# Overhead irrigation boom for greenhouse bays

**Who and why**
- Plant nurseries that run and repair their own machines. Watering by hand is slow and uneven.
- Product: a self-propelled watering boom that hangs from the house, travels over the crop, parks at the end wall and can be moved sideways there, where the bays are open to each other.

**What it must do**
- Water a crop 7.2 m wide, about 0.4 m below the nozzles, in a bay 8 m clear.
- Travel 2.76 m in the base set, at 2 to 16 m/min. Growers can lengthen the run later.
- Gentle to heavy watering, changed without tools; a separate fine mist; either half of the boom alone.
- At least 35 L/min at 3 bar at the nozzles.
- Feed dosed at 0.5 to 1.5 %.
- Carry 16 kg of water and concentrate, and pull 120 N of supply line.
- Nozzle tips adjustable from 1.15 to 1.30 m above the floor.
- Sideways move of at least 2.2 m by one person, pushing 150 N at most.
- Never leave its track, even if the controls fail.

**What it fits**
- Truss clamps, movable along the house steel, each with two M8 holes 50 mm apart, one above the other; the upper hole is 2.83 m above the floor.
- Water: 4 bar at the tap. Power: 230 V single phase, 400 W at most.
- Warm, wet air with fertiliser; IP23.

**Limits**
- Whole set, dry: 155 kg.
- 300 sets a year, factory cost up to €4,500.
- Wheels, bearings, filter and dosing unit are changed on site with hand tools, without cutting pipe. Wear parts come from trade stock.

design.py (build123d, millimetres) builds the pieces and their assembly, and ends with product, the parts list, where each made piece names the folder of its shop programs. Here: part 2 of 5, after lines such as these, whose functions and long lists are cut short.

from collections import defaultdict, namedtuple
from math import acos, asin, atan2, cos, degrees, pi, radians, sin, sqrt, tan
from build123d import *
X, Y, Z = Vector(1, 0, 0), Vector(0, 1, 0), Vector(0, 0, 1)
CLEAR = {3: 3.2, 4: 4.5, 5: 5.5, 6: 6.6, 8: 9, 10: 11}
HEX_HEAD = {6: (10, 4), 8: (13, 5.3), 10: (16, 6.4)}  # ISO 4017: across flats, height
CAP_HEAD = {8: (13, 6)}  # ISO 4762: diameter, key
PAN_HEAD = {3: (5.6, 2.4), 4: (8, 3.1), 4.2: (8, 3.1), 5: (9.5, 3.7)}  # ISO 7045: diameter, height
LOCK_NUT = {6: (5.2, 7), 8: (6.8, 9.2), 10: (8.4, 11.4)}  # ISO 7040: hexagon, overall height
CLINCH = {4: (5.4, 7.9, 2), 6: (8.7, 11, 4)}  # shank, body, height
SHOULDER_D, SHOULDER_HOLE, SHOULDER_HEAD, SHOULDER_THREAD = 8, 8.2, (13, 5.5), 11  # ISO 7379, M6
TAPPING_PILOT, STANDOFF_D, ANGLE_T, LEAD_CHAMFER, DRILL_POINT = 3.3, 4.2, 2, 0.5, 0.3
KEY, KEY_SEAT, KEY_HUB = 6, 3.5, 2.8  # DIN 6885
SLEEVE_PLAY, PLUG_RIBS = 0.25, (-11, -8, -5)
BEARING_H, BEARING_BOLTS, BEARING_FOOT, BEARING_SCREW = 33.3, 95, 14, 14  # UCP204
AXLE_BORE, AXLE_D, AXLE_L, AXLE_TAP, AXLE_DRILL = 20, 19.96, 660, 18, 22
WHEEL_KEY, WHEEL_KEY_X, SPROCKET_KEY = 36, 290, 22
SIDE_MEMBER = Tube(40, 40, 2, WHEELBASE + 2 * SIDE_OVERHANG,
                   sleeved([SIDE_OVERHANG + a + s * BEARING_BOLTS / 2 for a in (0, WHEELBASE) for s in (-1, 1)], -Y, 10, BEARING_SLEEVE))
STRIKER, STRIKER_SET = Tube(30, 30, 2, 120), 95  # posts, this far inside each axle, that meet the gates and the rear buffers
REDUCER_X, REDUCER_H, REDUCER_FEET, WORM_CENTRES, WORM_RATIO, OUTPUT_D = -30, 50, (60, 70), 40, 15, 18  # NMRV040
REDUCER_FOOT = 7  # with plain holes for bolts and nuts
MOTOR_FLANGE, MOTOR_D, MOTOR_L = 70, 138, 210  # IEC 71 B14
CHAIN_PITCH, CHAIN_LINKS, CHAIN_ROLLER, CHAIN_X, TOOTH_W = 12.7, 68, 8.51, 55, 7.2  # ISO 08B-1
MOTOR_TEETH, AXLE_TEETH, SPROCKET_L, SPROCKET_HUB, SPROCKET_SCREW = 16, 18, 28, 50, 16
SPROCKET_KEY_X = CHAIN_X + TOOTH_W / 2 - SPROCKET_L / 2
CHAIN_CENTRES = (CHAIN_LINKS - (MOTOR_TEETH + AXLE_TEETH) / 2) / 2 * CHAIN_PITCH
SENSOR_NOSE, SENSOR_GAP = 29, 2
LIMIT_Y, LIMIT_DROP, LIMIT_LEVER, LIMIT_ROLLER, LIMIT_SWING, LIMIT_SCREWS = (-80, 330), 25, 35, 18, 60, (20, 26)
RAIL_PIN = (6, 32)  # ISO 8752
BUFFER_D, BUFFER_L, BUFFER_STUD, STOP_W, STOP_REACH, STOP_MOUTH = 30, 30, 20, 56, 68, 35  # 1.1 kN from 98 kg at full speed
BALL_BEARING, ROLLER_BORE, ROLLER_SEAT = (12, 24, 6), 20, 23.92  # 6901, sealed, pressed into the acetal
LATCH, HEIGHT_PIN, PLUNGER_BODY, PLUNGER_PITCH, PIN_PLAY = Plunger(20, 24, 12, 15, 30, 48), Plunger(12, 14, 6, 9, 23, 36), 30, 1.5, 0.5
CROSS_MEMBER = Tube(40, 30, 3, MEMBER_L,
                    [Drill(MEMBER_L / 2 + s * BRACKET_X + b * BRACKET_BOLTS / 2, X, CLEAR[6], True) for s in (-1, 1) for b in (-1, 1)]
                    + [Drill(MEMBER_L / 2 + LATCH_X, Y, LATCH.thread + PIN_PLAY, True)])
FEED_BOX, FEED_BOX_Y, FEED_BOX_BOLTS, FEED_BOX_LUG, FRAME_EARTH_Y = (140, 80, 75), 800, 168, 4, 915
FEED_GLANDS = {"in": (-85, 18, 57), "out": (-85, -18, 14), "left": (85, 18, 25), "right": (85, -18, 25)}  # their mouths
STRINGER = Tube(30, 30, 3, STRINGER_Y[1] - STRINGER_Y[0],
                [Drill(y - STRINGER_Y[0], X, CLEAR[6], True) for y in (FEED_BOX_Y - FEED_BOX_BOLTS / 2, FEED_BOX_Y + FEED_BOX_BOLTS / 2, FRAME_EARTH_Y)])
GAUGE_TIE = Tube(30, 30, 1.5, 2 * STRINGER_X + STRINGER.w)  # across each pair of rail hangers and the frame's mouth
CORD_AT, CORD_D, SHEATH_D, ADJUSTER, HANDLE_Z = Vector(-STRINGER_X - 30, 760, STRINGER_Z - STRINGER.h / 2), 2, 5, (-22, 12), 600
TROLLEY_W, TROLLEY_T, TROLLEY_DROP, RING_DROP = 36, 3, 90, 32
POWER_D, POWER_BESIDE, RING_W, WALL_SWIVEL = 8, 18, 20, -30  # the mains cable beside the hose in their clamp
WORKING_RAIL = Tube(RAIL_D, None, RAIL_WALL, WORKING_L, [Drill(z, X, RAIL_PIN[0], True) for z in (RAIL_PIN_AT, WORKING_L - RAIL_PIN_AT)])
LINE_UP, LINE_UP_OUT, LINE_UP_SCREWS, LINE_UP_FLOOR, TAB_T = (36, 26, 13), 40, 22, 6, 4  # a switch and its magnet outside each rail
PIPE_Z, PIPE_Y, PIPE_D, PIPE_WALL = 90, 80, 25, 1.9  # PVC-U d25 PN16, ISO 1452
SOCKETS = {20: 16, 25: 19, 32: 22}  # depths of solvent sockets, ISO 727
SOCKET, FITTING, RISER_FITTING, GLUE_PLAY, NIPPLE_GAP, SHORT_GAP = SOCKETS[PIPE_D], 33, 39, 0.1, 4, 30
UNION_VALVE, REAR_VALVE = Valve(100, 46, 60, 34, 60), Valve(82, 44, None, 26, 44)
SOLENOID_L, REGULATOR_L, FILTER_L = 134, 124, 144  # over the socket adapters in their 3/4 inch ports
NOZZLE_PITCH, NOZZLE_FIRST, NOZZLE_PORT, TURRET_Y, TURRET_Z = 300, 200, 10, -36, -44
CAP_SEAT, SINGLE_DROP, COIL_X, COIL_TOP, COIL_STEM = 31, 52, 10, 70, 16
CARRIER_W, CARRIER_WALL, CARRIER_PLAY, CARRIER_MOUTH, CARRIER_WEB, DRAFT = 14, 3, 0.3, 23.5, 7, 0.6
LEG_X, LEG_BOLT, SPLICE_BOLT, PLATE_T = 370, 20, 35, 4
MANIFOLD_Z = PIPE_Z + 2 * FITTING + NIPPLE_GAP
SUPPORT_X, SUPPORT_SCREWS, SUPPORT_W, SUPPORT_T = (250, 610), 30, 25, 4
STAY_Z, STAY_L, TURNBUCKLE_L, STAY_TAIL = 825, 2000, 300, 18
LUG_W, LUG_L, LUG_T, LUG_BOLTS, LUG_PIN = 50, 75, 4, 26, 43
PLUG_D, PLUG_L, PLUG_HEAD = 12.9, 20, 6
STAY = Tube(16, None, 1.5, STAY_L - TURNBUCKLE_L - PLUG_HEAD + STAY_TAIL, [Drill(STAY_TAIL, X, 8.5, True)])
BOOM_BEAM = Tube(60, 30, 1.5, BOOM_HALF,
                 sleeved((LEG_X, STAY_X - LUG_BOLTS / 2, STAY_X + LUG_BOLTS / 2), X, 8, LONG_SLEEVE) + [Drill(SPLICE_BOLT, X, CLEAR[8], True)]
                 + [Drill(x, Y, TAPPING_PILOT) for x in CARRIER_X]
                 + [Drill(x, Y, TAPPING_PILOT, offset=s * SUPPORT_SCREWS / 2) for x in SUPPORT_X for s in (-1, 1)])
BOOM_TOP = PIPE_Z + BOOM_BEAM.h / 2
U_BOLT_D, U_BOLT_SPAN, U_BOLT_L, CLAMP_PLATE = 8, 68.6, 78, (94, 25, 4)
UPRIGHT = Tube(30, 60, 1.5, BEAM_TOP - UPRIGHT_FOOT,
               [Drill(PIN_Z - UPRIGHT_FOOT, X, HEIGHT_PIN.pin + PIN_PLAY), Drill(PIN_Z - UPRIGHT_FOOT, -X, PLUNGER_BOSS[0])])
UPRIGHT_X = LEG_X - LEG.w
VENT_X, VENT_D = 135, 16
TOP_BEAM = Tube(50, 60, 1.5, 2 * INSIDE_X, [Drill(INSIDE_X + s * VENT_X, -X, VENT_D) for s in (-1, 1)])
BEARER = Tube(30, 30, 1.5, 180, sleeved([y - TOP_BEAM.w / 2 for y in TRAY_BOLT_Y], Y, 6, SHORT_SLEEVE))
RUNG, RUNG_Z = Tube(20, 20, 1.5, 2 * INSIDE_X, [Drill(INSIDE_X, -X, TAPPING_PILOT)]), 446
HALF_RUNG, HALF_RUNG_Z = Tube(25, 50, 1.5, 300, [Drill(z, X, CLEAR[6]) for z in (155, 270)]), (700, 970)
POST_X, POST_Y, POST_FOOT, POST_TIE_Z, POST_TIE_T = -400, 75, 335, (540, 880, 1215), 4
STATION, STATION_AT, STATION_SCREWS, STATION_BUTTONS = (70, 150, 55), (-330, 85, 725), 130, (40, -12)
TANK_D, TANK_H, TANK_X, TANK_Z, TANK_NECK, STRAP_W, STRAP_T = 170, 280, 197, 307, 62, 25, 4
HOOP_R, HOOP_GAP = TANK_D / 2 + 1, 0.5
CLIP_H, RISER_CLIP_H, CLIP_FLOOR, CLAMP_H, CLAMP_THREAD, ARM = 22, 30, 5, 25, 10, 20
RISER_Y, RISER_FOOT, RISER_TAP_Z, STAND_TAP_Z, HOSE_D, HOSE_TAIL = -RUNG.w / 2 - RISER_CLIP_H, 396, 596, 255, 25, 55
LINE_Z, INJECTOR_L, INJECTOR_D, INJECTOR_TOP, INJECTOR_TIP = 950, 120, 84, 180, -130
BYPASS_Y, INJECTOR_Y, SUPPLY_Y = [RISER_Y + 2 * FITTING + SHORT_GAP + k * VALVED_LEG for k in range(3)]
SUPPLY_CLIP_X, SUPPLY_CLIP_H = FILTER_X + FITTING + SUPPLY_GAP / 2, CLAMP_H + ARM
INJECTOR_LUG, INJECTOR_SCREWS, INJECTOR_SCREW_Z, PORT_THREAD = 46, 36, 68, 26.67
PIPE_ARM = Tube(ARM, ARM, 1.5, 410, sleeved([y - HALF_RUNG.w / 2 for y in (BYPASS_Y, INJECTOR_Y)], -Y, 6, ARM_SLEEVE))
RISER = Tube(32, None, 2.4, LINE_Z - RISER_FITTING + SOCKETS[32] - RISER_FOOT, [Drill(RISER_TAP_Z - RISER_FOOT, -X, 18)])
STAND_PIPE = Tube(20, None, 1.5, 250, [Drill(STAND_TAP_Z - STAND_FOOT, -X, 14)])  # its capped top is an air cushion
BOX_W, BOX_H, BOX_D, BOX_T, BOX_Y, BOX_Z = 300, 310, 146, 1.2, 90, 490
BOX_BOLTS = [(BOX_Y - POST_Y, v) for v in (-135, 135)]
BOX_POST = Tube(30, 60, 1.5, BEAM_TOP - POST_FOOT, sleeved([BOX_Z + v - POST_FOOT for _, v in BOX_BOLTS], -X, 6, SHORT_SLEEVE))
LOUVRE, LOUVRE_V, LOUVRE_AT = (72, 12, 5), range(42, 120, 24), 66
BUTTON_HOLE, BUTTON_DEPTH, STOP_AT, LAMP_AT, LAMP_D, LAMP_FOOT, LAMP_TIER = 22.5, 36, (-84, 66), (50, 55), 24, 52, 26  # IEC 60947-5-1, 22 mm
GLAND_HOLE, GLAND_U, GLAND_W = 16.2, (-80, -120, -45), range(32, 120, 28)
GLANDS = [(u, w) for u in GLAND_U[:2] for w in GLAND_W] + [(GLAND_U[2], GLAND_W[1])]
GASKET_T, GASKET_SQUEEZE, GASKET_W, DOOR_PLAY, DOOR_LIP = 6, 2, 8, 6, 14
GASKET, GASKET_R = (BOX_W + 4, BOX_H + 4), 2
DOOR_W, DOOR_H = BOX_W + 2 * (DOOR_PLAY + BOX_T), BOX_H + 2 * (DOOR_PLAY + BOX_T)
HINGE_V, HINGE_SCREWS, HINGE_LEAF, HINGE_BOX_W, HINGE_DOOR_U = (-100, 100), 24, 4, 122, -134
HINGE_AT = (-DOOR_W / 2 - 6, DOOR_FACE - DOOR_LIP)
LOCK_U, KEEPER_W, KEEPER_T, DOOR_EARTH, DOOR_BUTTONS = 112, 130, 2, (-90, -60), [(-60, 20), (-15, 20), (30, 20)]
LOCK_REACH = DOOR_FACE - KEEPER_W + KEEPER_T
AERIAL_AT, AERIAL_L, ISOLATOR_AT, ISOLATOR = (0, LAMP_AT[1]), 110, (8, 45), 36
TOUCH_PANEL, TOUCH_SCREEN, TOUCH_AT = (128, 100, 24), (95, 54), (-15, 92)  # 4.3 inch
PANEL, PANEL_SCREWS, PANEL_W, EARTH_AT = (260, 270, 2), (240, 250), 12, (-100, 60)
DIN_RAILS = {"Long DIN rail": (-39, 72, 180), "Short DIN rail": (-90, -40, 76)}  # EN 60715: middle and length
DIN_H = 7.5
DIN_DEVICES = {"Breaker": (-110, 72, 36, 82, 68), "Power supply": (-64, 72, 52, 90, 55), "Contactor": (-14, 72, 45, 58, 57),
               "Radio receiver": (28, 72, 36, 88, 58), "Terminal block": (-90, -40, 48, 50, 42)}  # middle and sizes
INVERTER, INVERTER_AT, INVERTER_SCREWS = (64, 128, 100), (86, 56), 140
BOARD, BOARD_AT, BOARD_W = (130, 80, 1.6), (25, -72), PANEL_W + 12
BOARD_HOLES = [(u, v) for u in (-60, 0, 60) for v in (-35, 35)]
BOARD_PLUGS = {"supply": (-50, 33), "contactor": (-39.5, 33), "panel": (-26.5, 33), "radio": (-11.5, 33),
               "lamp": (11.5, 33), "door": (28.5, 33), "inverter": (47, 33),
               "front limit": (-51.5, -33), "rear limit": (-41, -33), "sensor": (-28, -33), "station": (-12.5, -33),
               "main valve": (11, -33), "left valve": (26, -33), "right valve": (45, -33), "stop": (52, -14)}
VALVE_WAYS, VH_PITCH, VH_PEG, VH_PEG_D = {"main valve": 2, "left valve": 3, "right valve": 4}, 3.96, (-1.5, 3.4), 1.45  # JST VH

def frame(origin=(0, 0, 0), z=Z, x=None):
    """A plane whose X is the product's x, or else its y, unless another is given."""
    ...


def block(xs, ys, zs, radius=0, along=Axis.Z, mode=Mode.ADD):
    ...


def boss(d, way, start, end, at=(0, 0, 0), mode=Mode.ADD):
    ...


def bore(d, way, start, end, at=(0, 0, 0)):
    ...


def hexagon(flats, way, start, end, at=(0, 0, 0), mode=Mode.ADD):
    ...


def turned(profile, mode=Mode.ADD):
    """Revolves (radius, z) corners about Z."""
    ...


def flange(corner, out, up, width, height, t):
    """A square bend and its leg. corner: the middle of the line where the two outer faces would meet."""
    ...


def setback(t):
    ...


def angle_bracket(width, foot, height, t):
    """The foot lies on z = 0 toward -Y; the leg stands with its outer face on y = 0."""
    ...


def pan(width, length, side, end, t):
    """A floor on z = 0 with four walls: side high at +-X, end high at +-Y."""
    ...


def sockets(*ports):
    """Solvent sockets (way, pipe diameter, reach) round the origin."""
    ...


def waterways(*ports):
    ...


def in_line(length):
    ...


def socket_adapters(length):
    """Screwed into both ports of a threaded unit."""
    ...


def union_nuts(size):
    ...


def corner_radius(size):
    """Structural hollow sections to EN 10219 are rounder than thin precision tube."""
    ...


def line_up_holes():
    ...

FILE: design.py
def make_stay_lug():
    with BuildPart() as lug:
        with BuildSketch():
            with Locations((LUG_L / 2 - 14, 0)):
                RectangleRounded(LUG_L, LUG_W, 4)
            with Locations((0, -LUG_BOLTS / 2), (0, LUG_BOLTS / 2), (LUG_PIN, 0)):
                Circle(CLEAR[8] / 2, mode=Mode.SUBTRACT)
        extrude(amount=LUG_T)
    return lug.part


def make_stay_plug():
    with BuildPart() as plug:
        boss(STAY.w, Z, 0, PLUG_HEAD)
        boss(PLUG_D, Z, 0, PLUG_L)
        chamfer(plug.edges().sort_by(Axis.Z)[-1], LEAD_CHAMFER)
        bore(8, Z, 0, PLUG_L)
    return plug.part


def make_post_tie():
    """From the upright's back to the box post's side, round the sliding leg."""
    post, near = POST_X + BOX_POST.w / 2 + UPRIGHT_X, POST_Y - UPRIGHT.h / 2 - 24
    with BuildPart() as tie:
        with BuildSketch() as outline:
            Polygon((-11, 0), (11, 0), (11, near + 48), (post, near + 48), (post, near), (-11, near), align=None)
            fillet(outline.vertices().sort_by_distance((11, near + 48))[0], 30)
            fillet(outline.vertices().sort_by_distance((-11, near))[0], 6)
        extrude(amount=POST_TIE_T)
    return tie.part


def station_holes():
    return [(0, s * STATION_SCREWS / 2) for s in (-1, 1)]


def make_station_plate():
    reach = STATION_AT[1] - UPRIGHT.h / 2
    with BuildPart() as plate:
        with BuildSketch():
            RectangleRounded(*STATION[:2], 4)
            with Locations((-reach, -35)):
                Rectangle(reach, 60, align=(Align.MIN, Align.CENTER))
            with Locations(*station_holes()):
                Circle(2, mode=Mode.SUBTRACT)
        extrude(amount=-PLATE_T)
    return plate.part


def make_injector_bracket():
    high = LINE_Z + INJECTOR_SCREW_Z - HALF_RUNG_Z[1] - HALF_RUNG.h / 2
    with BuildPart() as bracket:
        angle_bracket(80, INJECTOR_Y - INJECTOR_LUG + 7, high + 11, PLATE_T)
        for s in (-1, 1):
            bore(CLEAR[5], Y, -PLATE_T, 0, (s * INJECTOR_SCREWS / 2, 0, high))
    return bracket.part


def make_tank_hoop():
    with BuildPart() as hoop:
        with BuildSketch(Plane.XZ):
            with Locations((HOOP_R + STRAP_T / 2, 0)):
                Rectangle(STRAP_T, STRAP_W)
        revolve(axis=Axis.Z, revolution_arc=360 - HOOP_GAP)
    return hoop.part


def make_tank_stirrup():
    half = HOOP_R + 2 * STRAP_T + RUNG.w / 2
    with BuildPart() as stirrup:
        block((-STRAP_W / 2, STRAP_W / 2), (setback(STRAP_T) - half, half - setback(STRAP_T)), (0, STRAP_T))
        for s in (-1, 1):
            flange((0, s * half, 0), Y * s, Z, STRAP_W, RUNG_Z + 5 - TANK_Z + STRAP_T, STRAP_T)
    return stirrup.part


def make_manifold_support():
    back = PIPE_Y - CLIP_H
    with BuildPart() as support:
        angle_bracket(SUPPORT_W, back + 25, MANIFOLD_Z - BOOM_TOP + 14, SUPPORT_T)
        for s in (-1, 1):
            bore(CLEAR[4], Z, 0, SUPPORT_T, (0, s * SUPPORT_SCREWS / 2 - back, 0))
        bore(TAPPING_PILOT, Y, -SUPPORT_T, 0, (0, 0, MANIFOLD_Z - BOOM_TOP))
    return support.part


def make_pipe_carrier(screw_hole=True):
    """A sleeve on the boom beam with a snap ring for each spray pipe; drawn from the mould along Z."""
    lean, wall = CARRIER_W * tan(radians(DRAFT)), CARRIER_WALL
    w, h, standing = BOOM_BEAM.w + CARRIER_PLAY, BOOM_BEAM.h + CARRIER_PLAY, (Align.CENTER, Align.CENTER, Align.MIN)
    with BuildPart() as carrier:
        with BuildSketch(), Locations((0, -CARRIER_PLAY / 2)):
            RectangleRounded(w + 2 * wall, h + 2 * wall, wall + 1.5)
        extrude(amount=CARRIER_W, taper=DRAFT)
        with BuildSketch(), GridLocations(1, 2 * CARRIER_WEB, 1, 2):
            Rectangle(2 * PIPE_Y, wall)
        extrude(amount=CARRIER_W, taper=DRAFT)
        with GridLocations(2 * PIPE_Y, 1, 2, 1):
            Cone(PIPE_D / 2 + wall, PIPE_D / 2 + wall - lean, CARRIER_W, align=standing)
            Cone(PIPE_D / 2, PIPE_D / 2 + lean, CARRIER_W, align=standing, mode=Mode.SUBTRACT)
        with BuildSketch(Plane.XY.offset(CARRIER_W)):
            with Locations((0, -CARRIER_PLAY / 2)):
                RectangleRounded(w + 2 * lean, h + 2 * lean, 1.5)
            with Locations((0, PIPE_D / 2)), GridLocations(2 * PIPE_Y, 1, 2, 1):
                Rectangle(CARRIER_MOUTH + 2 * lean, PIPE_D)
        extrude(amount=-CARRIER_W, taper=DRAFT, mode=Mode.SUBTRACT)
        upright = carrier.edges().filter_by_position(Axis.Z, 1, CARRIER_W - 1)
        fillet([e for e in upright if abs(abs(e.center().Y) - CARRIER_WEB) < wall and w / 2 < abs(e.center().X) < PIPE_Y - PIPE_D / 2 - 0.1], 1)  # web roots
        if screw_hole:
            bore(CLEAR[4], Y, 0, h, (0, 0, CARRIER_W / 2))
    return carrier.part


# ---------------------------------------------------------------- control box

def grid(middle, spans):
    return [(middle[0] + a * spans[0] / 2, middle[1] + b * spans[1] / 2) for a in (-1, 1) for b in (-1, 1)]


def hinge_screws():
    return [v + s * HINGE_SCREWS / 2 for v in HINGE_V for s in (-1, 1)]


def din_screws():
    return [(u + s * (length / 2 - 12), v) for u, v, length in DIN_RAILS.values() for s in (-1, 1)]


def board_screws():
    return [(BOARD_AT[0] + u, BOARD_AT[1] + v) for u, v in BOARD_HOLES]


def inverter_screws():
    return [(INVERTER_AT[0], INVERTER_AT[1] + s * INVERTER_SCREWS / 2) for s in (-1, 1)]


def make_control_box(louvres=True):
    """Its four corner seams are welded shut before coating; the beads are left off"""
    length, width, height = LOUVRE
    with BuildPart() as box:
        pan(BOX_W, BOX_H, BOX_D, BOX_D, BOX_T)
        with BuildSketch():
            with Locations(*BOX_BOLTS):
                Circle(CLINCH[6][0] / 2)
            with GridLocations(*PANEL_SCREWS, 2, 2):
                Circle(STANDOFF_D / 2)
        extrude(amount=BOX_T, mode=Mode.SUBTRACT)
        bore(BUTTON_HOLE, X, 0, BOX_W, (0, *STOP_AT))
        bore(BUTTON_HOLE, -X, 0, BOX_W, (0, *ISOLATOR_AT))
        for u, w in (LAMP_AT, AERIAL_AT):
            bore(GLAND_HOLE, Y, 0, BOX_H, (u, 0, w))
        bore(6, -X, 0, BOX_W, (0, *EARTH_AT))
        for v in hinge_screws():
            bore(CLINCH[4][0], -X, 0, BOX_W, (0, v, HINGE_BOX_W))
        for u, w in GLANDS:
            bore(GLAND_HOLE, -Y, 0, BOX_H, (u, 0, w))
        for s in (-1, 1) if louvres else ():
            for sunk, mode in ((0, Mode.ADD), (BOX_T, Mode.SUBTRACT)):
                add([Solid.make_wedge(length, height, width, height, 0, length - height, 0,
                                      Plane((s * (BOX_W / 2 - sunk), v - width / 2, LOUVRE_AT - s * length / 2), x_dir=Z * s, z_dir=Y))
                     for v in LOUVRE_V], mode=mode)
    return box.part


def make_box_door():
    """Drawn open side up, and turned over about X onto the box."""
    with BuildPart() as door:
        pan(DOOR_W, DOOR_H, DOOR_LIP, DOOR_LIP, BOX_T)
        with BuildSketch():
            with Locations((LOCK_U, 0), *[(u, -v) for u, v in (*DOOR_BUTTONS, TOUCH_AT)]):
                Circle(BUTTON_HOLE / 2)
            with Locations(*[(HINGE_DOOR_U, v) for v in hinge_screws()]):
                Circle(CLINCH[4][0] / 2)
            with Locations((DOOR_EARTH[0], -DOOR_EARTH[1])):
                Circle(3)
        extrude(amount=BOX_T, mode=Mode.SUBTRACT)
    return door.part


def make_door_gasket():
    with BuildPart() as gasket:
        with BuildSketch():
            RectangleRounded(*GASKET, GASKET_R)
            RectangleRounded(*[side - 2 * GASKET_W for side in GASKET], GASKET_R, mode=Mode.SUBTRACT)
        extrude(amount=GASKET_T)
    return gasket.part


def make_lock_keeper():
    with BuildPart() as keeper:
        angle_bracket(50, 18, 16, KEEPER_T)
    return keeper.part


def make_mounting_panel():
    with BuildPart() as panel:
        with BuildSketch():
            RectangleRounded(*PANEL[:2], 4)
            with GridLocations(*PANEL_SCREWS, 2, 2):
                Circle(1.8, mode=Mode.SUBTRACT)
            with Locations(*board_screws()):
                Circle(STANDOFF_D / 2, mode=Mode.SUBTRACT)
            with Locations(*din_screws(), *inverter_screws()):
                Circle(CLINCH[4][0] / 2, mode=Mode.SUBTRACT)
        extrude(amount=PANEL[2])
    return panel.part


def make_controller_board():
    with BuildPart() as board:
        with BuildSketch():
            Rectangle(*BOARD[:2])
            with Locations(*BOARD_HOLES):
                Circle(CLEAR[3] / 2, mode=Mode.SUBTRACT)
            with Locations(*[Vector(BOARD_PLUGS[name]) + VH_PEG - X * VH_PITCH * (ways - 1) / 2 for name, ways in VALVE_WAYS.items()]):
                Circle(VH_PEG_D / 2, mode=Mode.SUBTRACT)
        extrude(amount=BOARD[2])
    return board.part


# ---------------------------------------------------------------- bought: drive

def make_pillow_block():
    with BuildPart() as housing:
        block((-19, 19), (-63.5, 63.5), (-BEARING_H, BEARING_FOOT - BEARING_H), 8)
        with BuildSketch(Plane.YZ):
            Circle(32)
            Polygon((-35, -BEARING_H), (35, -BEARING_H), (30, 0), (-30, 0), align=None)
        extrude(amount=10.5, both=True)
        bore(29.1, X, -19, 19)
        with BuildSketch(), GridLocations(1, BEARING_BOLTS, 1, 2):
            SlotOverall(19, 13, rotation=90)
        extrude(amount=-BEARING_H, mode=Mode.SUBTRACT)
    return housing.part


def make_bearing_ring():
    with BuildPart() as ring:
        boss(29, X, -18.3, 12.7)
        bore(AXLE_BORE, X, -19, 19)
        bore(6, Z, 0, 20, (-BEARING_SCREW, 0, 0))
    return ring.part


def make_worm_reducer():
    """The output axis is X; the worm lies above it and points to -Y."""
    worm = (0, 0, WORM_CENTRES)
    with BuildPart() as case:
        block((-28, 28), (-50, 50), (-REDUCER_H, 71.5), 10, Axis.X)
        for z in (-REDUCER_H, 57.5):
            block((-36.5, 36.5), (-45, 45), (z, z + 14), 5)
        boss(70, X, -36.5, 36.5)
        boss(52, Y, -MOTOR_FLANGE, 54, worm)
        boss(105, Y, -MOTOR_FLANGE, 8 - MOTOR_FLANGE, worm)
        bore(30.2, X, -40, 40)
        bore(64, X, -11, 11)
        bore(20.2, Y, -MOTOR_FLANGE, 45, worm)
        for x, y in grid((0, 0), REDUCER_FEET):
            block((x - 9, x + 9), (0.7 * y, 1.5 * y), (REDUCER_FOOT - REDUCER_H, -22), mode=Mode.SUBTRACT)
            bore(CLEAR[6], Z, -REDUCER_H, REDUCER_FOOT - REDUCER_H, (x, y, 0))
    return case.part


def make_worm_wheel():
    """With its output shaft."""
    end = CHAIN_X + TOOTH_W / 2 - REDUCER_X
    with BuildPart() as wheel:
        boss(60, X, -10, 10)
        boss(30, X, -39, end - SPROCKET_L)
        boss(OUTPUT_D - 0.02, X, 0, end)
        with BuildSketch(Plane((SPROCKET_KEY_X - REDUCER_X, 0, OUTPUT_D / 2 - KEY_SEAT))):
            SlotOverall(SPROCKET_KEY, KEY)
        extrude(amount=KEY, mode=Mode.SUBTRACT)
    return wheel.part


def make_motor():
    """Along Z from its flange, terminal box toward -X."""
    with BuildPart() as motor:
        turned([(0, 0), (52.5, 0), (52.5, 10), (58, 18), (58, 140), (MOTOR_D / 2, 140), (MOTOR_D / 2, MOTOR_L - 14), (56, MOTOR_L), (0, MOTOR_L)])
        with BuildSketch(Plane.XY.offset(22)), PolarLocations(61, 24):
            Rectangle(12, 3)
        extrude(amount=118)
        block((-108, -55), (-40, 40), (25, 105), 8, Axis.X)
        boss(20, Z, 8, 25, (-90, 0, 0))
        bore(20.2, Z, 0, 195)
        bore(65, Z, 40, 120)
        bore(114, Z, 165, 195)
        with BuildSketch(Plane.XY.offset(MOTOR_L)), PolarLocations(36, 12):
            SlotOverall(28, 6)
        extrude(amount=-16, mode=Mode.SUBTRACT)
    return motor.part


def make_motor_rotor():
    """With fan and worm."""
    with BuildPart() as rotor:
        boss(19.8, Z, -MOTOR_FLANGE - 44, 190)
        boss(64, Z, 45, 115)
        with BuildSketch(Plane.XY.offset(170)), PolarLocations(30, 6):
            Rectangle(48, 2)
        extrude(amount=20)
    return rotor.part


def pitch_radius(teeth):
    return teeth * CHAIN_PITCH / (2 * pi)


def sprocket(teeth, shaft):
    r = pitch_radius(teeth)
    with BuildPart() as wheel:
        with BuildSketch():
            Circle(r + 3)
            with PolarLocations(r + 3, teeth):
                SlotCenterToCenter(6, CHAIN_ROLLER + 0.1, mode=Mode.SUBTRACT)
        extrude(amount=TOOTH_W / 2, both=True)
        boss(SPROCKET_HUB, Z, TOOTH_W / 2 - SPROCKET_L, 0)
        Hole(shaft / 2)
        block((0, shaft / 2 + KEY_HUB), (-KEY / 2, KEY / 2), (-SPROCKET_L, SPROCKET_L), mode=Mode.SUBTRACT)
        bore(6, -Y, 0, SPROCKET_HUB, (0, 0, -SPROCKET_SCREW))
    return wheel.part


def make_motor_sprocket():
    return sprocket(MOTOR_TEETH, OUTPUT_D)


def make_axle_sprocket():
    return sprocket(AXLE_TEETH, AXLE_BORE)


def make_chain():
    """Round the axle's sprocket at the origin and the reducer's on +X."""
    big, small = pitch_radius(AXLE_TEETH), pitch_radius(MOTOR_TEETH)
    wrap = degrees(acos((big - small) / CHAIN_CENTRES))
    with BuildLine() as line:
        front, rear = CenterArc((0, 0), big, wrap, 360 - 2 * wrap), CenterArc((CHAIN_CENTRES, 0), small, -wrap, 2 * wrap)
        Line(front @ 1, rear @ 0)
        Line(rear @ 1, front @ 0)
    loop = line.wire()
    pins = [loop @ (k / CHAIN_LINKS) for k in range(CHAIN_LINKS)]
    with BuildPart() as chain:
        with BuildSketch(Plane.XY.offset(TOOTH_W / 2 + 0.05)):
            add(Face(loop.offset_2d(4.2)))
            add(Face(loop.offset_2d(-4.2)), mode=Mode.SUBTRACT)
            with Locations(*pins):
                Circle(5.9)
        extrude(amount=3.5, dir=Z)
        mirror(about=Plane.XY)
        with BuildSketch(), Locations(*[p for p in pins if 28 < p.X < CHAIN_CENTRES - 28]):  # rollers on the free runs only
            Circle(CHAIN_ROLLER / 2)
        extrude(amount=TOOTH_W / 2 + 1, both=True)
    return chain.part


def key(length):
    with BuildPart() as bar:
        with BuildSketch():
            SlotOverall(length, KEY)
        extrude(amount=KEY)
    return bar.part


def make_wheel_key():
    return key(WHEEL_KEY)


def make_sprocket_key():
    return key(SPROCKET_KEY)


def make_limit_switch():
    """Its back on z = 0, the lever's shaft on Z."""
    with BuildPart() as switch:
        block((-15, 15), (-50, 13), (0, 26), 3)
        boss(14, -Y, 50, 60, (0, 0, 13))
        bore(8.1, Z, 14, 26)
        for s in (-1, 1):
            bore(4.3, Z, 0, 26, (s * LIMIT_SCREWS[0] / 2, -LIMIT_SCREWS[1], 0))
    return switch.part


def make_limit_lever():
    with BuildPart() as lever:
        boss(8, Z, 14, 33)
        with BuildSketch(Plane((0, -LIMIT_LEVER / 2, 30))):
            SlotCenterToCenter(LIMIT_LEVER, 10, rotation=90)
        extrude(amount=4)
        boss(LIMIT_ROLLER, Z, 34, 44, (0, -LIMIT_LEVER, 0))
    return lever.part


def make_pulse_sensor():
    with BuildPart() as sensor:
        boss(12, Z, -SENSOR_NOSE, 20)
        hexagon(17, Z, 0, 4)
    return sensor.part


def make_buffer():
    with BuildPart() as buffer:
        boss(BUFFER_D, Z, 0, BUFFER_L)
        boss(8, Z, -BUFFER_STUD, 0)
    return buffer.part


def plunger_shank(size):
    hexagon(size.flats, Z, 0, size.thread / 2)
    boss(size.thread, Z, -PLUNGER_BODY, 0)


def latch_outlet():
    return Vector(-LATCH.knob / 2 - 8, 0, LATCH.length - 10)


def make_latch_body():
    """Its barrel holds the spring and turns the wire out to the sheath."""
    with BuildPart() as body:
        boss(LATCH.knob, Z, LATCH.thread / 2, LATCH.length)
        chamfer(body.edges().sort_by(Axis.Z)[-1], 3)
        plunger_shank(LATCH)
        boss(9, X, 0, LATCH.knob / 2, latch_outlet())
        bore(LATCH.pin + 0.06, Z, -PLUNGER_BODY, LATCH.length - 4)
        bore(CORD_D + 1, X, 0, LATCH.knob / 2 + 8, latch_outlet())
    return body.part


def make_latch_pin():
    with BuildPart() as pin:
        boss(LATCH.pin, Z, -PLUNGER_BODY - LATCH.stroke, LATCH.stroke)
        chamfer(pin.edges().sort_by(Axis.Z)[0], 1)
    return pin.part


def make_cord_adjuster():
    with BuildPart() as adjuster:
        boss(8, Z, *ADJUSTER)
        hexagon(13, Z, 0, 5)
        Hole(CORD_D / 2 + 0.25)
    return adjuster.part


def make_pull_handle():
    with BuildPart() as handle:
        turned([(0, 0), (5, 0), (12, -20), (12, -85), (16, -92), (16, -100), (0, -100)])
    return handle.part


def make_plunger_body():
    with BuildPart() as body:
        plunger_shank(HEIGHT_PIN)
        Hole(HEIGHT_PIN.pin / 2 + 0.03)
    return body.part


def make_plunger_pin():
    size = HEIGHT_PIN
    r, knob, tip, neck = size.pin / 2, size.knob / 2, -PLUNGER_BODY - size.stroke, size.flats / 2 - 1
    with BuildPart() as pin:
        turned([(0, tip), (r - 1, tip), (r, tip + 1), (r, size.thread / 2), (neck, size.thread / 2), (neck, size.length - 18),
                (knob, size.length - 12), (knob, size.length - 1), (knob - 1, size.length), (0, size.length)])
    return pin.part


def make_inner_ring():
    return make_washer(BALL_BEARING[0], 15.8, BALL_BEARING[2])


def make_outer_ring():
    """With the balls and seals."""
    return make_washer(16.4, *BALL_BEARING[1:])


def clamp_ear(out, at=(0, 0, 0)):
    """The lugs and the screw that draw a clamp round a d25 pipe or hose on X shut."""
    screw, across = Vector(at) + out * (PIPE_D / 2 + 10), X.cross(out)
    with BuildSketch(Plane(screw, x_dir=X, z_dir=across)) as lugs:
        RectangleRounded(RING_W, 18, 2)
    extrude(lugs.sketch, 3, both=True)
    boss(5, across, -8, 0, screw)
    boss(9, across, 0, 6.5, screw)


def make_hose_ring():
    """A rubber-lined clamp that is screwed shut on the hose and on the mains cable, under a swivel."""
    hose, cable = (0, 0, RING_DROP), (0, -POWER_BESIDE, RING_DROP)
    with BuildPart() as ring:
        boss(6, Z, -12, 4)
        hexagon(11, Z, 0, RING_DROP)
        clamp_ear(Z, hose)
        for d, at in ((HOSE_D, hose), (POWER_D, cable)):
            boss(d + 8, X, -RING_W / 2, RING_W / 2, at)
        for d, at in ((HOSE_D, hose), (POWER_D, cable)):
            bore(d, X, -RING_W / 2, RING_W / 2, at)
    return ring.part


def make_u_bolt():
    """Its bow bears on z = 0; the legs point to -Z."""
    half, r = U_BOLT_SPAN / 2, U_BOLT_D / 2
    with BuildPart() as bolt:
        with BuildLine(Plane.XZ):
            FilletPolyline((-half, -U_BOLT_L), (-half, r), (half, r), (half, -U_BOLT_L), radius=r + 2)
        with BuildSketch(Plane((-half, 0, -U_BOLT_L))):
            Circle(r)
        sweep()
    return bolt.part


def make_turnbuckle():
    """Eye at the origin, stud along Z."""
    with BuildPart() as buckle:
        boss(22, X, -STAY.w / 2, STAY.w / 2)
        block((-5, 5), (-12, 12), (95, 215), 9, Axis.X)
        block((-5, 5), (-7, 7), (110, 200), 3, Axis.X, Mode.SUBTRACT)
        boss(8, Z, 6, 135)
        boss(8, Z, 175, TURNBUCKLE_L + PLUG_L)
        for z in (215, TURNBUCKLE_L - 6):
            hexagon(13, Z, z, z + 6)
        bore(8.3, X, -STAY.w, STAY.w)
    return buckle.part


def tube_plug(size):
    """Its three ribs, 1 mm oversize when free, are drawn as they lie bent in the tube"""
    w, h = size.w / 2 - size.wall, size.h / 2 - size.wall
    with BuildPart() as plug:
        block((-size.w / 2, size.w / 2), (-size.h / 2, size.h / 2), (0, 4), corner_radius(size))
        block((1.5 - w, w - 1.5), (1.5 - h, h - 1.5), (-12, 0))
        for z in PLUG_RIBS:
            block((-w, w), (-h, h), (z, z + 1), corner_radius(size) - size.wall)
        block((3 - w, w - 3), (3 - h, h - 3), (-12, 0), mode=Mode.SUBTRACT)
    return plug.part


def make_beam_plug():
    return tube_plug(BOOM_BEAM)


def make_post_plug():
    return tube_plug(UPRIGHT)


def make_rung_plug():
    return tube_plug(HALF_RUNG)


def make_bearer_plug():
    return tube_plug(BEARER)


def make_arm_plug():
    return tube_plug(PIPE_ARM)


def make_member_plug():
    return tube_plug(CROSS_MEMBER)


def make_stringer_plug():
    return tube_plug(STRINGER)


def make_striker_plug():
    return tube_plug(STRIKER)


def make_lead_plug():
    with BuildPart() as plug:
        add(tube_plug(GAUGE_TIE))
        Hole(SIGNAL_D / 2 + 0.5)
    return plug.part


def make_vent_plug():
    r, wall = VENT_D / 2, TOP_BEAM.wall
    with BuildPart() as plug:
        turned([(0, -5), (r - 0.5, -5), (r + 0.6, -wall), (r, -wall), (r, 0), (r + 3.5, 0), (r + 1.5, 2.5), (0, 3)])
    return plug.part


def round_plug(size):
    """Its three ribs, 1 mm oversize when free, are drawn as they lie bent in the tube"""
    r, inner = size.w / 2, size.w / 2 - size.wall
    with BuildPart() as plug:
        turned([(0, 0), (inner - 3, 0), (inner - 3, -12), (inner - 1.5, -12), (inner - 1.5, 0), (r, 0), (r - 1, 4), (0, 4)])
        for z in PLUG_RIBS:
            turned([(inner - 2, z), (inner, z), (inner, z + 1), (inner - 2, z + 1)])
    return plug.part


def make_rail_plug():
    return round_plug(WORKING_RAIL)


def make_stay_end_plug():
    return round_plug(STAY)


# ---------------------------------------------------------------- bought: water

def fitting(*ports):
    with BuildPart() as body:
        Sphere(PIPE_D / 2 + 3.5, rotation=(20, 30, 0))
        sockets(*ports)
        Sphere(PIPE_D / 2 - 2, rotation=(20, 30, 0), mode=Mode.SUBTRACT)
        waterways(*ports)
    return body.part


def make_elbow():
    return fitting((X, PIPE_D, FITTING), (Z, PIPE_D, FITTING))


def make_tee():
    return fitting(*in_line(2 * FITTING), (Z, PIPE_D, FITTING))


def make_manifold_cross():
    return fitting(*in_line(2 * FITTING), (-Z, PIPE_D, FITTING), (Z, STAND_PIPE.w, FITTING))


def make_riser_elbow():
    ports = (X, PIPE_D, FITTING), (Z, RISER.w, RISER_FITTING)
    with BuildPart() as elbow:
        turned([(0, -18), (14, -18), (20, -12), (20, RISER_FITTING), (0, RISER_FITTING)])
        sockets(ports[0])
        bore(RISER.w - 6, Z, -11, 0)
        waterways(*ports)
    return elbow.part


def pipe_cap(d, grip):
    """The pipe ends on z = 0."""
    with BuildPart() as cap:
        boss(d + 6, Z, -SOCKETS[d], 4 + grip)
        chamfer(cap.edges().sort_by(Axis.Z)[-1], 2)
        if grip:
            hexagon(d + 7, Z, 0, grip)
        bore(d + GLUE_PLAY, Z, -SOCKETS[d], 0)
    return cap.part


def make_flush_cap():
    return pipe_cap(PIPE_D, 12)


def make_riser_cap():
    return pipe_cap(RISER.w, 0)


def make_stand_cap():
    return pipe_cap(STAND_PIPE.w, 0)


def hose_barb(way, start):
    """A 19 mm tail with the hose's end and its clamp on it."""
    boss(HOSE_D - 1, way, start, HOSE_TAIL)
    boss(HOSE_D + 3, way, HOSE_TAIL - 16, HOSE_TAIL - 4)


def hose_saddle(pipe):
    with BuildPart() as saddle:
        boss(pipe.w + 7, Z, -20, 20)
        hose_barb(-X, 0)
        bore(pipe.w + GLUE_PLAY, Z, -20, 20)
        bore(pipe.holes[0].d, -X, 0, HOSE_TAIL)
    return saddle.part


def make_riser_saddle():
    return hose_saddle(RISER)


def make_stand_saddle():
    return hose_saddle(STAND_PIPE)

def make_inlet_tail():
    with BuildPart() as tail:
        boss(PIPE_D + 8, Z, -SOCKET, 0)
        hexagon(34, Z, 0, 10)
        hose_barb(Z, 10)
        bore(PIPE_D + GLUE_PLAY, Z, -SOCKET, 0)
        bore(17, Z, 0, HOSE_TAIL)
    return tail.part


def make_feed_saddle():
    with BuildPart() as saddle:
        boss(PIPE_D + 8, X, -24, 24)
        sockets((Z, PIPE_D, FITTING))
        waterways((Z, PIPE_D, FITTING))
        bore(PIPE_D + GLUE_PLAY, X, -24, 24)
    return saddle.part


def valve_body(size):
    with BuildPart() as body:
        sockets(*in_line(size.length))
        boss(size.body, X, -20, 20)
        if size.union:
            union_nuts(size)
        boss(18, Z, 0, size.stem)
        Sphere(15.05, rotation=(0, 0, 90), mode=Mode.SUBTRACT)
        waterways(*in_line(size.length))
        bore(10.1, Z, 0, size.stem)
    return body.part


def valve_handle(size):
    """With stem and ball."""
    with BuildPart() as handle:
        Sphere(15)
        boss(10, Z, 0, size.stem + 2)
        block((-size.handle / 2, size.handle / 2), (-7, 7), (size.stem, size.stem + 12), 6)
        bore(18, X, -16, 16)
    return handle.part


def make_valve_body():
    return valve_body(UNION_VALVE)


def make_valve_handle():
    return valve_handle(UNION_VALVE)


def make_rear_valve_body():
    return valve_body(REAR_VALVE)


def make_rear_valve_handle():
    return valve_handle(REAR_VALVE)


def make_check_valve():
    with BuildPart() as valve:
        sockets(*in_line(UNION_VALVE.length))
        boss(UNION_VALVE.body, X, -20, 20)
        union_nuts(UNION_VALVE)
        waterways(*in_line(UNION_VALVE.length))
    return valve.part


def make_regulator():
    with BuildPart() as regulator:
        turned([(0, -22), (24, -22), (24, 24), (14, 36), (14, 52), (17, 52), (17, 66), (0, 66)])
        socket_adapters(REGULATOR_L)
        boss(12, -Z, 0, 34)  # G1/4 gauge port
        waterways(*in_line(REGULATOR_L))
    return regulator.part


def make_filter():
    with BuildPart() as strainer:
        turned([(0, -135), (19, -135), (23, -130), (23, -45), (28, -45), (28, 44), (22, 52), (0, 52)])
        with BuildSketch(Plane.XY.offset(-45)), PolarLocations(28, 12):
            Circle(2)
        extrude(amount=20)
        socket_adapters(FILTER_L)
        bore(38, Z, -128, 40)
        waterways(*in_line(FILTER_L))
    return strainer.part


def make_injector():
    r = INJECTOR_D / 2
    with BuildPart() as bell:
        boss(INJECTOR_D, Z, -20, INJECTOR_TOP - 8)
        fillet(bell.edges().sort_by(Axis.Z)[-1], 30)
        boss(INJECTOR_D + 6, Z, 24, 42)
        boss(18, Z, 0, INJECTOR_TOP)  # bleed button
        block((-26, 26), (-INJECTOR_LUG, 0), (INJECTOR_SCREW_Z - 9, INJECTOR_SCREW_Z + 9))
        boss(PORT_THREAD, X, 4 - INJECTOR_L / 2, INJECTOR_L / 2 - 4)  # 3/4 NPT
        turned([(0, -10), (r - 8, -10), (r - 8, 125), (16, 148), (0, 148)], Mode.SUBTRACT)
        bore(17, X, -INJECTOR_L / 2, INJECTOR_L / 2)
        bore(30, Z, -20, 0)
        for s in (-1, 1):
            bore(5, Y, 0, 14, (s * INJECTOR_SCREWS / 2, -INJECTOR_LUG, INJECTOR_SCREW_Z))
    return bell.part


def make_injector_stem():
    """Dosing cylinder, ratio nut and suction valve."""
    with BuildPart() as stem:
        turned([(0, INJECTOR_TIP), (4, INJECTOR_TIP), (4, -118), (12, -104), (12, -92), (15, -92), (15, -62), (13, -62), (13, -30),
                (20, -20), (15, -20), (15, -10), (0, -10)])
    return stem.part


def make_port_adapter():
    with BuildPart() as adapter:
        boss(PIPE_D, Z, -SOCKET, 0)
        hexagon(34, Z, 0, 17)
        bore(PORT_THREAD, Z, 4, 17)  # 3/4 NPT
        bore(17, Z, -SOCKET, 4)
    return adapter.part


def make_solenoid_valve():
    with BuildPart() as valve:
        turned([(0, -18), (22, -18), (22, 16), (31, 16), (31, 26), (20, 40), (0, 40)])
        with Locations((0, 0, 27)), PolarLocations(26, 6):
            Cylinder(3, 12)
        boss(22, Z, 30, COIL_TOP, (COIL_X, 0, 0))
        boss(8, Z, COIL_TOP, COIL_TOP + COIL_STEM, (COIL_X, 0, 0))
        hexagon(13, Z, COIL_TOP, COIL_TOP + 5, (COIL_X, 0, 0))
        socket_adapters(SOLENOID_L)
        waterways(*in_line(SOLENOID_L))
    return valve.part


def make_gauge():
    with BuildPart() as gauge:
        turned([(0, -16), (6.58, -16), (6.58, 0), (24, 0), (24, 20), (26, 20), (26, 25), (22, 25), (22, 23), (0, 23)])  # G1/4
    return gauge.part


def make_tank():
    r, neck, shoulder = TANK_D / 2, TANK_NECK / 2, TANK_H - 32
    with BuildPart() as tank:
        for wall, mode in ((0, Mode.ADD), (1.5, Mode.SUBTRACT)):
            with BuildSketch(Plane.XZ) as section:
                Polygon((0, wall), (r - wall, wall), (r - wall, shoulder - wall), (neck - 3 * wall, shoulder - wall),
                        (neck - 3 * wall, TANK_H - 3), (0, TANK_H - 3), align=None)
                fillet(section.vertices().group_by(Axis.X)[-1], 28 - wall)
            revolve(axis=Axis.Z, mode=mode)
    return tank.part


def make_tank_cap():
    with BuildPart() as cap:
        with BuildSketch():
            Circle(TANK_NECK / 2 + 3)
            with PolarLocations(TANK_NECK / 2 + 3, 18):
                Circle(1.2)
        extrude(amount=-22)
        bore(TANK_NECK, -Z, 3, 22)
        bore(10, -Z, 0, 3)  # suction tube and vent
    return cap.part


def make_suction_strainer():
    with BuildPart() as strainer:
        turned([(0, 0), (14, 0), (14, 34), (4, 42), (4, 55), (0, 55)])
    return strainer.part


def bayonet(way, end):
    boss(16, way, 0, end)
    boss(19, way, end - 6, end - 3)


def nozzle_saddle():
    """The clamp round a pipe on X, with its screw lug."""
    boss(PIPE_D + 8, X, -10, 10)
    block((-7, 7), (-25, 20), (-5, 5), 3)
    boss(7, Z, 5, 8, (0, -20.5, 0))


def make_turret_body():
    hub = (0, 0, TURRET_Z)
    with BuildPart() as body:
        nozzle_saddle()
        boss(17, Z, TURRET_Z, 0)
        boss(22, Y, TURRET_Y + 13, 12, hub)
        boss(30, Y, 12, 28, hub)  # anti-drip diaphragm
        boss(14, Y, TURRET_Y - 13, 0, hub)
        boss(20, Y, TURRET_Y - 15, TURRET_Y - 13, hub)  # retaining ring
        bore(PIPE_D, X, -10, 10)
        bore(8, -Z, 0, 4 - TURRET_Z)
        bore(7, Y, TURRET_Y - 4, 0, hub)
        bore(5, -Z, 0, 8, (0, TURRET_Y, TURRET_Z))
    return body.part


def make_turret():
    arms = [(-Z).rotate(Axis.Y, 120 * k) for k in range(3)]
    with BuildPart() as turret:
        boss(32, Y, -12.95, 12.95)
        for way in arms:
            bayonet(way, CAP_SEAT)
        for way in arms:
            bore(5, way, 0, CAP_SEAT)
        bore(14.1, Y, -13, 13)
    return turret.part


def make_nozzle_cap():
    """Bayonet cap with its fan tip; the nipple ends on z = 0."""
    with BuildPart() as cap:
        turned([(8, -9), (11.5, -9), (11.5, 4), (8, 10), (4, 10), (3, 15), (0.8, 15), (0.8, 13), (2.5, 11), (2.5, 0), (8, 0)])
        bore(19, Z, -6, -3)
        for s in (-1, 1):
            block((s * 9, s * 14), (-1.5, 1.5), (-7, 4))
    return cap.part


def make_single_nozzle():
    with BuildPart() as body:
        nozzle_saddle()
        bayonet(-Z, SINGLE_DROP)
        boss(14, -X, 0, 14, (0, 0, -29))
        boss(24, -X, 14, 28, (0, 0, -29))  # anti-drip diaphragm
        bore(PIPE_D, X, -10, 10)
        bore(7, -Z, 0, SINGLE_DROP)
    return body.part


def clip(d, height):
    """Round a pipe on X, open toward +Z, its foot height below."""
    with BuildPart() as body:
        boss(d + 6, X, -8, 8)
        block((-8, 8), (-9, 9), (-height, 0))
        bore(d, X, -8, 8)
        block((-8, 8), (0.75 - d / 2, d / 2 - 0.75), (0, d), mode=Mode.SUBTRACT)
        bore(9, Z, CLIP_FLOOR - height, 0)
        bore(CLEAR[4], Z, -height, 0)
    return body.part


def make_pipe_clip():
    return clip(PIPE_D, CLIP_H)


def pipe_clamp(height):
    """Screwed shut round a pipe on X; its tapped boss ends height below."""
    with BuildPart() as clamp:
        boss(PIPE_D + 8, X, -RING_W / 2, RING_W / 2)
        for s in (-1, 1):
            clamp_ear(Y * s)
        boss(16, Z, -height, 0)
        bore(PIPE_D, X, -RING_W / 2, RING_W / 2)
        bore(6, Z, -height, CLAMP_THREAD - height)
    return clamp.part


def make_pipe_clamp():
    return pipe_clamp(CLAMP_H)


def make_supply_clip():
    return pipe_clamp(SUPPLY_CLIP_H)


def make_riser_clip():
    return clip(RISER.w, RISER_CLIP_H)


# ---------------------------------------------------------------- bought: electrics

def din_rail(length):
    with BuildPart() as rail:
        with BuildSketch(Plane.YZ):
            half = [(13.5, 0), (13.5, 6.5), (17.5, 6.5), (17.5, DIN_H), (12.5, DIN_H), (12.5, 1)]
            Polygon(*half, *[(-y, z) for y, z in half[::-1]], align=None)
        extrude(amount=length / 2, both=True)
        with GridLocations(length - 24, 1, 2, 1):
            Hole(CLEAR[4] / 2)
    return rail.part


def make_long_din_rail():
    return din_rail(DIN_RAILS["Long DIN rail"][2])


def make_short_din_rail():
    return din_rail(DIN_RAILS["Short DIN rail"][2])


def din_device(name):
    """A modular housing whose foot hooks behind the lips of a 35 mm rail; the rail's top is z = 0."""
    _, _, width, height, depth = DIN_DEVICES[name]
    across = (-width / 2, width / 2)
    with BuildPart() as device:
        block(across, (-height / 2, height / 2), (-3, depth - 16))
        block(across, (-22, 22), (0, depth))
        block(across, (-17.5, 17.5), (-1, 0), mode=Mode.SUBTRACT)
        block(across, (-16.8, 16.8), (-3, 0), mode=Mode.SUBTRACT)
    return device.part


def make_breaker():
    return din_device("Breaker")


def make_power_supply():
    return din_device("Power supply")


def make_contactor():
    return din_device("Contactor")


def make_radio_receiver():
    return din_device("Radio receiver")


def make_terminal_block():
    return din_device("Terminal block")


def make_inverter():
    w, h, d = INVERTER
    with BuildPart() as inverter:
        block((-w / 2, w / 2), (-h / 2, h / 2), (0, d), 3)
        block((-20, 20), (-INVERTER_SCREWS / 2 - 6, INVERTER_SCREWS / 2 + 6), (0, 3), 3)
        block((-24, 24), (5, 50), (d, d + 3), 2)  # keypad
        for x in range(-24, 25, 8):
            block((x - 2.5, x + 2.5), (-h / 2, h / 2), (6, 28), mode=Mode.SUBTRACT)  # heat sink
        for s in (-1, 1):
            bore(CLEAR[4], Z, 0, 3, (0, s * INVERTER_SCREWS / 2, 0))
    return inverter.part


def operator(head):
    """A 22 mm panel unit: its head above z = 0, thread and contacts below."""
    with BuildPart() as unit:
        turned([(0, -BUTTON_DEPTH), (9, -BUTTON_DEPTH), (9, -14), (11, -14), (11, 0), *head, (0, head[-1][1])])
    return unit.part


def make_stop_button():
    return operator([(14, 0), (14, 8), (10, 8), (10, 16), (19, 16), (19, 23), (13, 28)])


def make_stop_collar():
    return make_washer(BUTTON_HOLE, 48, 1)


def make_door_button():
    return operator([(14.5, 0), (14.5, 8), (11, 8), (11, 11)])


def make_speed_knob():
    return operator([(14.5, 0), (14.5, 5), (10, 5), (9, 20)])


def make_isolator_handle():
    with BuildPart() as handle:
        boss(22, Z, -10, 0)
        block((-22, 22), (-22, 22), (0, 5), 4)
        boss(36, Z, 5, 12)
        block((-20, 20), (-5, 5), (12, 30), 3)
        bore(7, Y, -5, 5, (11, 0, 21))
    return handle.part


def make_isolator():
    half = ISOLATOR / 2
    with BuildPart() as isolator:
        block((-half, half), (-half, half), (0, ISOLATOR), 6)
        bore(22, Z, 0, 12)
    return isolator.part


def make_aerial():
    with BuildPart() as aerial:
        turned([(0, -12), (8, -12), (8, 0), (11, 0), (11, 6), (6, 14), (4, AERIAL_L), (0, AERIAL_L)])
    return aerial.part


def make_touch_panel():
    with BuildPart() as panel:
        with BuildSketch():
            RectangleRounded(*TOUCH_PANEL[:2], 5)
        extrude(amount=TOUCH_PANEL[2])
        with BuildSketch(Plane.XY.offset(TOUCH_PANEL[2])):
            Rectangle(*TOUCH_SCREEN)
        extrude(amount=-0.5, mode=Mode.SUBTRACT)
        boss(22, Z, -14, 0)
        boss(18, Z, -BUTTON_DEPTH, 0)
    return panel.part


def make_feed_box():
    length, height, depth = FEED_BOX
    with BuildPart() as box:
        block((-length / 2, length / 2), (-height / 2, height / 2), (0, depth), 6)
        chamfer(box.edges().group_by(Axis.Z)[-1], 2)
        with BuildSketch():
            SlotCenterToCenter(FEED_BOX_BOLTS, 18)
            with GridLocations(FEED_BOX_BOLTS, 1, 2, 1):
                Circle(CLEAR[6] / 2, mode=Mode.SUBTRACT)
        extrude(amount=FEED_BOX_LUG)
        for x, y, z in FEED_GLANDS.values():
            boss(19, X, *sorted((0, x)), (0, y, z))
    return box.part


def make_line_up_block():
    """The switch, or its magnet; it hangs under z = 0."""
    w, d, h = LINE_UP
    with BuildPart() as case:
        block((-w / 2, w / 2), (-d / 2, d / 2), (-h, 0), 2)
        for x, y in line_up_holes():
            bore(CLEAR[4], Z, -h, 0, (x, y, 0))
            bore(9, Z, -h, -LINE_UP_FLOOR, (x, y, 0))
    return case.part


def make_mains_plug():
    with BuildPart() as plug:
        boss(14, Z, -20, 0)
        block((-24, 24), (-22, 22), (-115, -20), 8)
        boss(37, X, 24, 42, (0, 0, -90))  # CEE 7/7
        for s in (-1, 1):
            boss(4.8, X, 42, 61, (0, s * 9.5, -90))
    return plug.part


def make_lamp_base():
    with BuildPart() as base:
        turned([(0, -12), (8, -12), (8, 0), (14, 0), (14, 5), (LAMP_D / 2, 8), (LAMP_D / 2, LAMP_FOOT), (0, LAMP_FOOT)])
        bore(16, Z, LAMP_FOOT - 10, LAMP_FOOT)
    return base.part


def make_lamp_tier(top=False):
    with BuildPart() as tier:
        boss(LAMP_D, Z, 0, LAMP_TIER)
        chamfer(tier.edges().filter_by(GeomType.CIRCLE), 1)
        boss(16, Z, -8, 0)
        if not top:
            bore(16, Z, LAMP_TIER - 10, LAMP_TIER)
    return tier.part


def make_red_lamp():
    return make_lamp_tier(top=True)


def make_button_station():
    w, h, d = STATION
    with BuildPart() as station:
        block((-w / 2, w / 2), (-h / 2, h / 2), (0, d), 6)
        chamfer(station.edges().group_by(Axis.Z)[-1], 2)
        for s in (-1, 1):
            bore(CLEAR[4], Z, 0, d, (0, s * STATION_SCREWS / 2, 0))
            bore(10, Z, 5, d, (0, s * STATION_SCREWS / 2, 0))
    return station.part


def make_station_button():
    with BuildPart() as button:
        turned([(0, 0), (14, 0), (14, 7), (11, 7), (11, 14), (0, 14)])
    return button.part


def make_box_leaf():
    """The hinge's pin is Y."""
    wall, screw = -BOX_W / 2 - HINGE_AT[0], HINGE_BOX_W - HINGE_AT[1]
    with BuildPart() as leaf:
        block((wall - HINGE_LEAF, wall), (-20, 20), (screw - 8, -5))
        block((-2, wall), (-7, 7), (-9, -5))
        block((-2, 2), (-7, 7), (-9, 0))
        boss(9, Y, -7, 7)
        boss(4, Y, -20, 20)
        for s in (-1, 1):
            bore(CLEAR[4], X, 0, wall, (0, s * HINGE_SCREWS / 2, screw))
    return leaf.part


def make_door_leaf():
    screw, top = HINGE_DOOR_U - HINGE_AT[0], DOOR_LIP + HINGE_LEAF
    with BuildPart() as leaf:
        block((-2, screw + 8), (-20, 20), (DOOR_LIP, top))
        block((-2, 2), (-20, 20), (0, top))
        boss(9, Y, -20, 20)
        block((-6, 6), (-7.05, 7.05), (-6, 6), mode=Mode.SUBTRACT)
        bore(4.1, Y, -20, 20)
        for s in (-1, 1):
            bore(CLEAR[4], Z, 0, top, (screw, s * HINGE_SCREWS / 2, 0))
    return leaf.part


def make_lock_housing():
    with BuildPart() as housing:
        turned([(6.05, -16), (11, -16), (11, 0), (14, 0), (13, 4), (6.05, 4)])
    return housing.part


def make_lock_knob():
    with BuildPart() as knob:
        boss(12, Z, -LOCK_REACH, -4)
        boss(5, Z, -4, 4)  # takes a double-bit key, DIN 43668
        block((-5, 5), (-1, 1), (-4, 2))
        block((-4, 4), (-4, 4), (-LOCK_REACH - 2.8, -LOCK_REACH))
        bore(5, Z, -LOCK_REACH - 3, 11 - LOCK_REACH)
    return knob.part


def make_lock_cam():
    with BuildPart() as cam:
        block((-9, 26), (-9, 9), (-LOCK_REACH - 3, -LOCK_REACH), 5)
        chamfer(cam.edges().group_by(Axis.Z)[-1], 2)  # draws the door onto its gasket
        block((-4, 4), (-4, 4), (-LOCK_REACH - 3, 0), mode=Mode.SUBTRACT)
    return cam.part


def cable_tie(across, along, room):
    """Round a tube and the cables that lie on its +Y face."""
    w, h = across / 2, along / 2
    with BuildPart() as tie:
        block((-w - 1.2, w + 1.2), (-h - 1.2, h + room + 1.2), (0, 5), 3.2)
        block((-w, w), (-h, h + room), (0, 5), 2, mode=Mode.SUBTRACT)
    return tie.part


def make_post_cable_tie():
    return cable_tie(BOX_POST.w, BOX_POST.h, 15)


def make_beam_cable_tie():
    return cable_tie(TOP_BEAM.h, TOP_BEAM.w, 10)


def make_side_cable_tie():
    return cable_tie(SIDE_MEMBER.w, SIDE_MEMBER.h, 6)


def make_frame_cable_tie():
    return cable_tie(STRINGER.h, STRINGER.w, SHEATH_D)


def make_gland():
    with BuildPart() as gland:
        turned([(0, -8), (8, -8), (8, 0), (7.6, 0), (7.6, 5.5), (10.6, 5.5), (10.6, 19), (7.6, 25), (0, 25)])
        hexagon(19, Z, 0, 3.5)
        bore(8.5, Z, -8, 25)
    return gland.part


def ring_nut(d, flats, height):
    with BuildPart() as nut:
        hexagon(flats, Z, 0, height)
        Hole(d / 2)
    return nut.part


def make_gland_nut():
    return ring_nut(16, 20, 4)


def make_button_nut():
    return ring_nut(22, 26, 5)


def make_sensor_nut():
    return ring_nut(12, 17, 4)


def make_gauge_nut():
    return ring_nut(13.16, 17, 5)


# ---------------------------------------------------------------- bought: fasteners

def make_bolt(d, length):
    flats, height = HEX_HEAD[d]
    with BuildPart() as bolt:
        boss(d, Z, -length, 0)
        hexagon(flats, Z, 0, height)
    return bolt.part


def make_cap_screw(d, length):
    head, drive = CAP_HEAD[d]
    with BuildPart() as screw:
        boss(d, Z, -length, 0)
        boss(head, Z, 0, d)
        hexagon(drive, Z, d / 2, d, mode=Mode.SUBTRACT)
    return screw.part


def make_shoulder_screw(length):
    head, height = SHOULDER_HEAD
    with BuildPart() as screw:
        boss(6, Z, -length - SHOULDER_THREAD, 0)
        boss(SHOULDER_D, Z, -length, 0)
        boss(head, Z, 0, height)
        hexagon(4, Z, height / 2, height, mode=Mode.SUBTRACT)
    return screw.part


def make_rail_pin():
    d, length = RAIL_PIN
    with BuildPart() as pin:
        Cylinder(d / 2, length)
        chamfer(pin.edges().filter_by(GeomType.CIRCLE), LEAD_CHAMFER)
        Hole(d / 2 - 1.2)
    return pin.part


def make_screw(d, length):
    head, height = PAN_HEAD[d]
    with BuildPart() as screw:
        turned([(0, -length), (d / 2, -length), (d / 2, 0), (head / 2, 0), (head / 2, 0.45 * height), (0.3 * head, height), (0, height)])
        with Locations((0, 0, height)), PolarLocations(0, 2, angular_range=180):
            Box(head / 2, d / 5, height, mode=Mode.SUBTRACT)
    return screw.part


def make_set_screw(d, length):
    with BuildPart() as screw:
        turned([(0, -length), (0.4 * d, -length), (d / 2, 0.1 * d - length), (d / 2, 0), (0, 0)])
        hexagon(d / 2, Z, -d / 2, 0, mode=Mode.SUBTRACT)
    return screw.part


def make_nut(d):
    height, overall = LOCK_NUT[d]
    with BuildPart() as nut:
        hexagon(HEX_HEAD[d][0], Z, 0, height)
        boss(0.87 * HEX_HEAD[d][0], Z, height, overall)
        Hole(d / 2)
    return nut.part


def make_washer(hole, d, t):
    with BuildPart() as ring:
        boss(d, Z, 0, t)
        Hole(hole / 2)
    return ring.part


def make_clinch_nut(d):
    shank, body, height = CLINCH[d]
    with BuildPart() as nut:
        turned([(d / 2, -0.9), (shank / 2, -0.9), (shank / 2, 0), (body / 2, 0), (body / 2, height), (d / 2, height)])
    return nut.part


def make_earth_stud():
    with BuildPart() as stud:
        boss(6, Z, 0, 16)
    return stud.part


# ---------------------------------------------------------------- where each copy goes, what holds it and when it is fitted

places, bodies = defaultdict(list), defaultdict(list, track=[])
joins, joints, stops, couples, followers, order, mounted, buffers = [], [], [], [], [], [], [], []
SIDES = {-1: "left", 1: "right"}
PINS_OUT = {f"{side} height pin": HEIGHT_PIN.stroke for side in SIDES.values()}


def lying(origin, way):
    """Z along a level way, Y up."""
    return Plane(origin=origin, z_dir=way, x_dir=Z.cross(way))


def facing(origin, way):
    """Y along a level way, Z up."""
    return Plane(origin=origin, z_dir=Z, x_dir=way.cross(Z))


def copy_of(piece, body, plane):
    places[piece].append(plane.location)
    bodies[body].append(f"{piece}-{len(places[piece])}")
    return bodies[body][-1]


def put(copies, way=None, travel=60):
    step = {"put": [copies] if isinstance(copies, str) else copies}
    return step if way is None else {**step, "from": way, "travel": travel}


def aside(name, steps):
    order.append({"group": name, "steps": steps})
    return "@" + name


def join(how, copy, *others):
    joins.extend([copy, other, how] for other in others)
    return copy


def joint(name, kind, on, at, axis, span=None, moves=None, **more):
    joints.append({"name": name, "type": kind, "on": on, "moves": moves or name, "at": at, "axis": axis, **({"range": span} if span else {}), **more})
    return moves or name


def screws(piece, body, heads, way, nut=None, grip=0, travel=90, nut_travel=24):
    """Screws whose heads bear at these points and look along way, with their nuts a grip further in."""
    steps = [put([copy_of(piece, body, frame(p, way)) for p in heads], way, travel)]
    if nut:
        steps.append(put([copy_of(nut, body, frame(Vector(p) - way * grip, -way)) for p in heads], -way, nut_travel))
    return steps


def plane_of(copy):
    piece, number = copy.rsplit("-", 1)
    return Plane(places[piece][int(number) - 1])


def newest(piece):
    return f"{piece}-{len(places[piece])}"


def sleeves(piece, sleeve, body, into, size):
    plane, holes = plane_of(into), [h for h in size.holes if h.d == sleeve.w + SLEEVE_PLAY]
    way = plane.from_local_coords(holes[0].side) - plane.origin
    return put([copy_of(piece, body, frame(plane.origin + plane.z_dir * h.z + way * (sleeve.length + size.wall) / 2, -way)) for h in holes], way, 70)


def plugs(piece, body, into, *ends):
    """Closes a tube at these places along it: 0, its length, or both."""
    plane = plane_of(into)
    ways = [plane.z_dir if z else -plane.z_dir for z in ends]
    return [put(join("press", copy_of(piece, body, frame(plane.origin + plane.z_dir * z, way, plane.x_dir)), into), way, 20) for z, way in zip(ends, ways)]
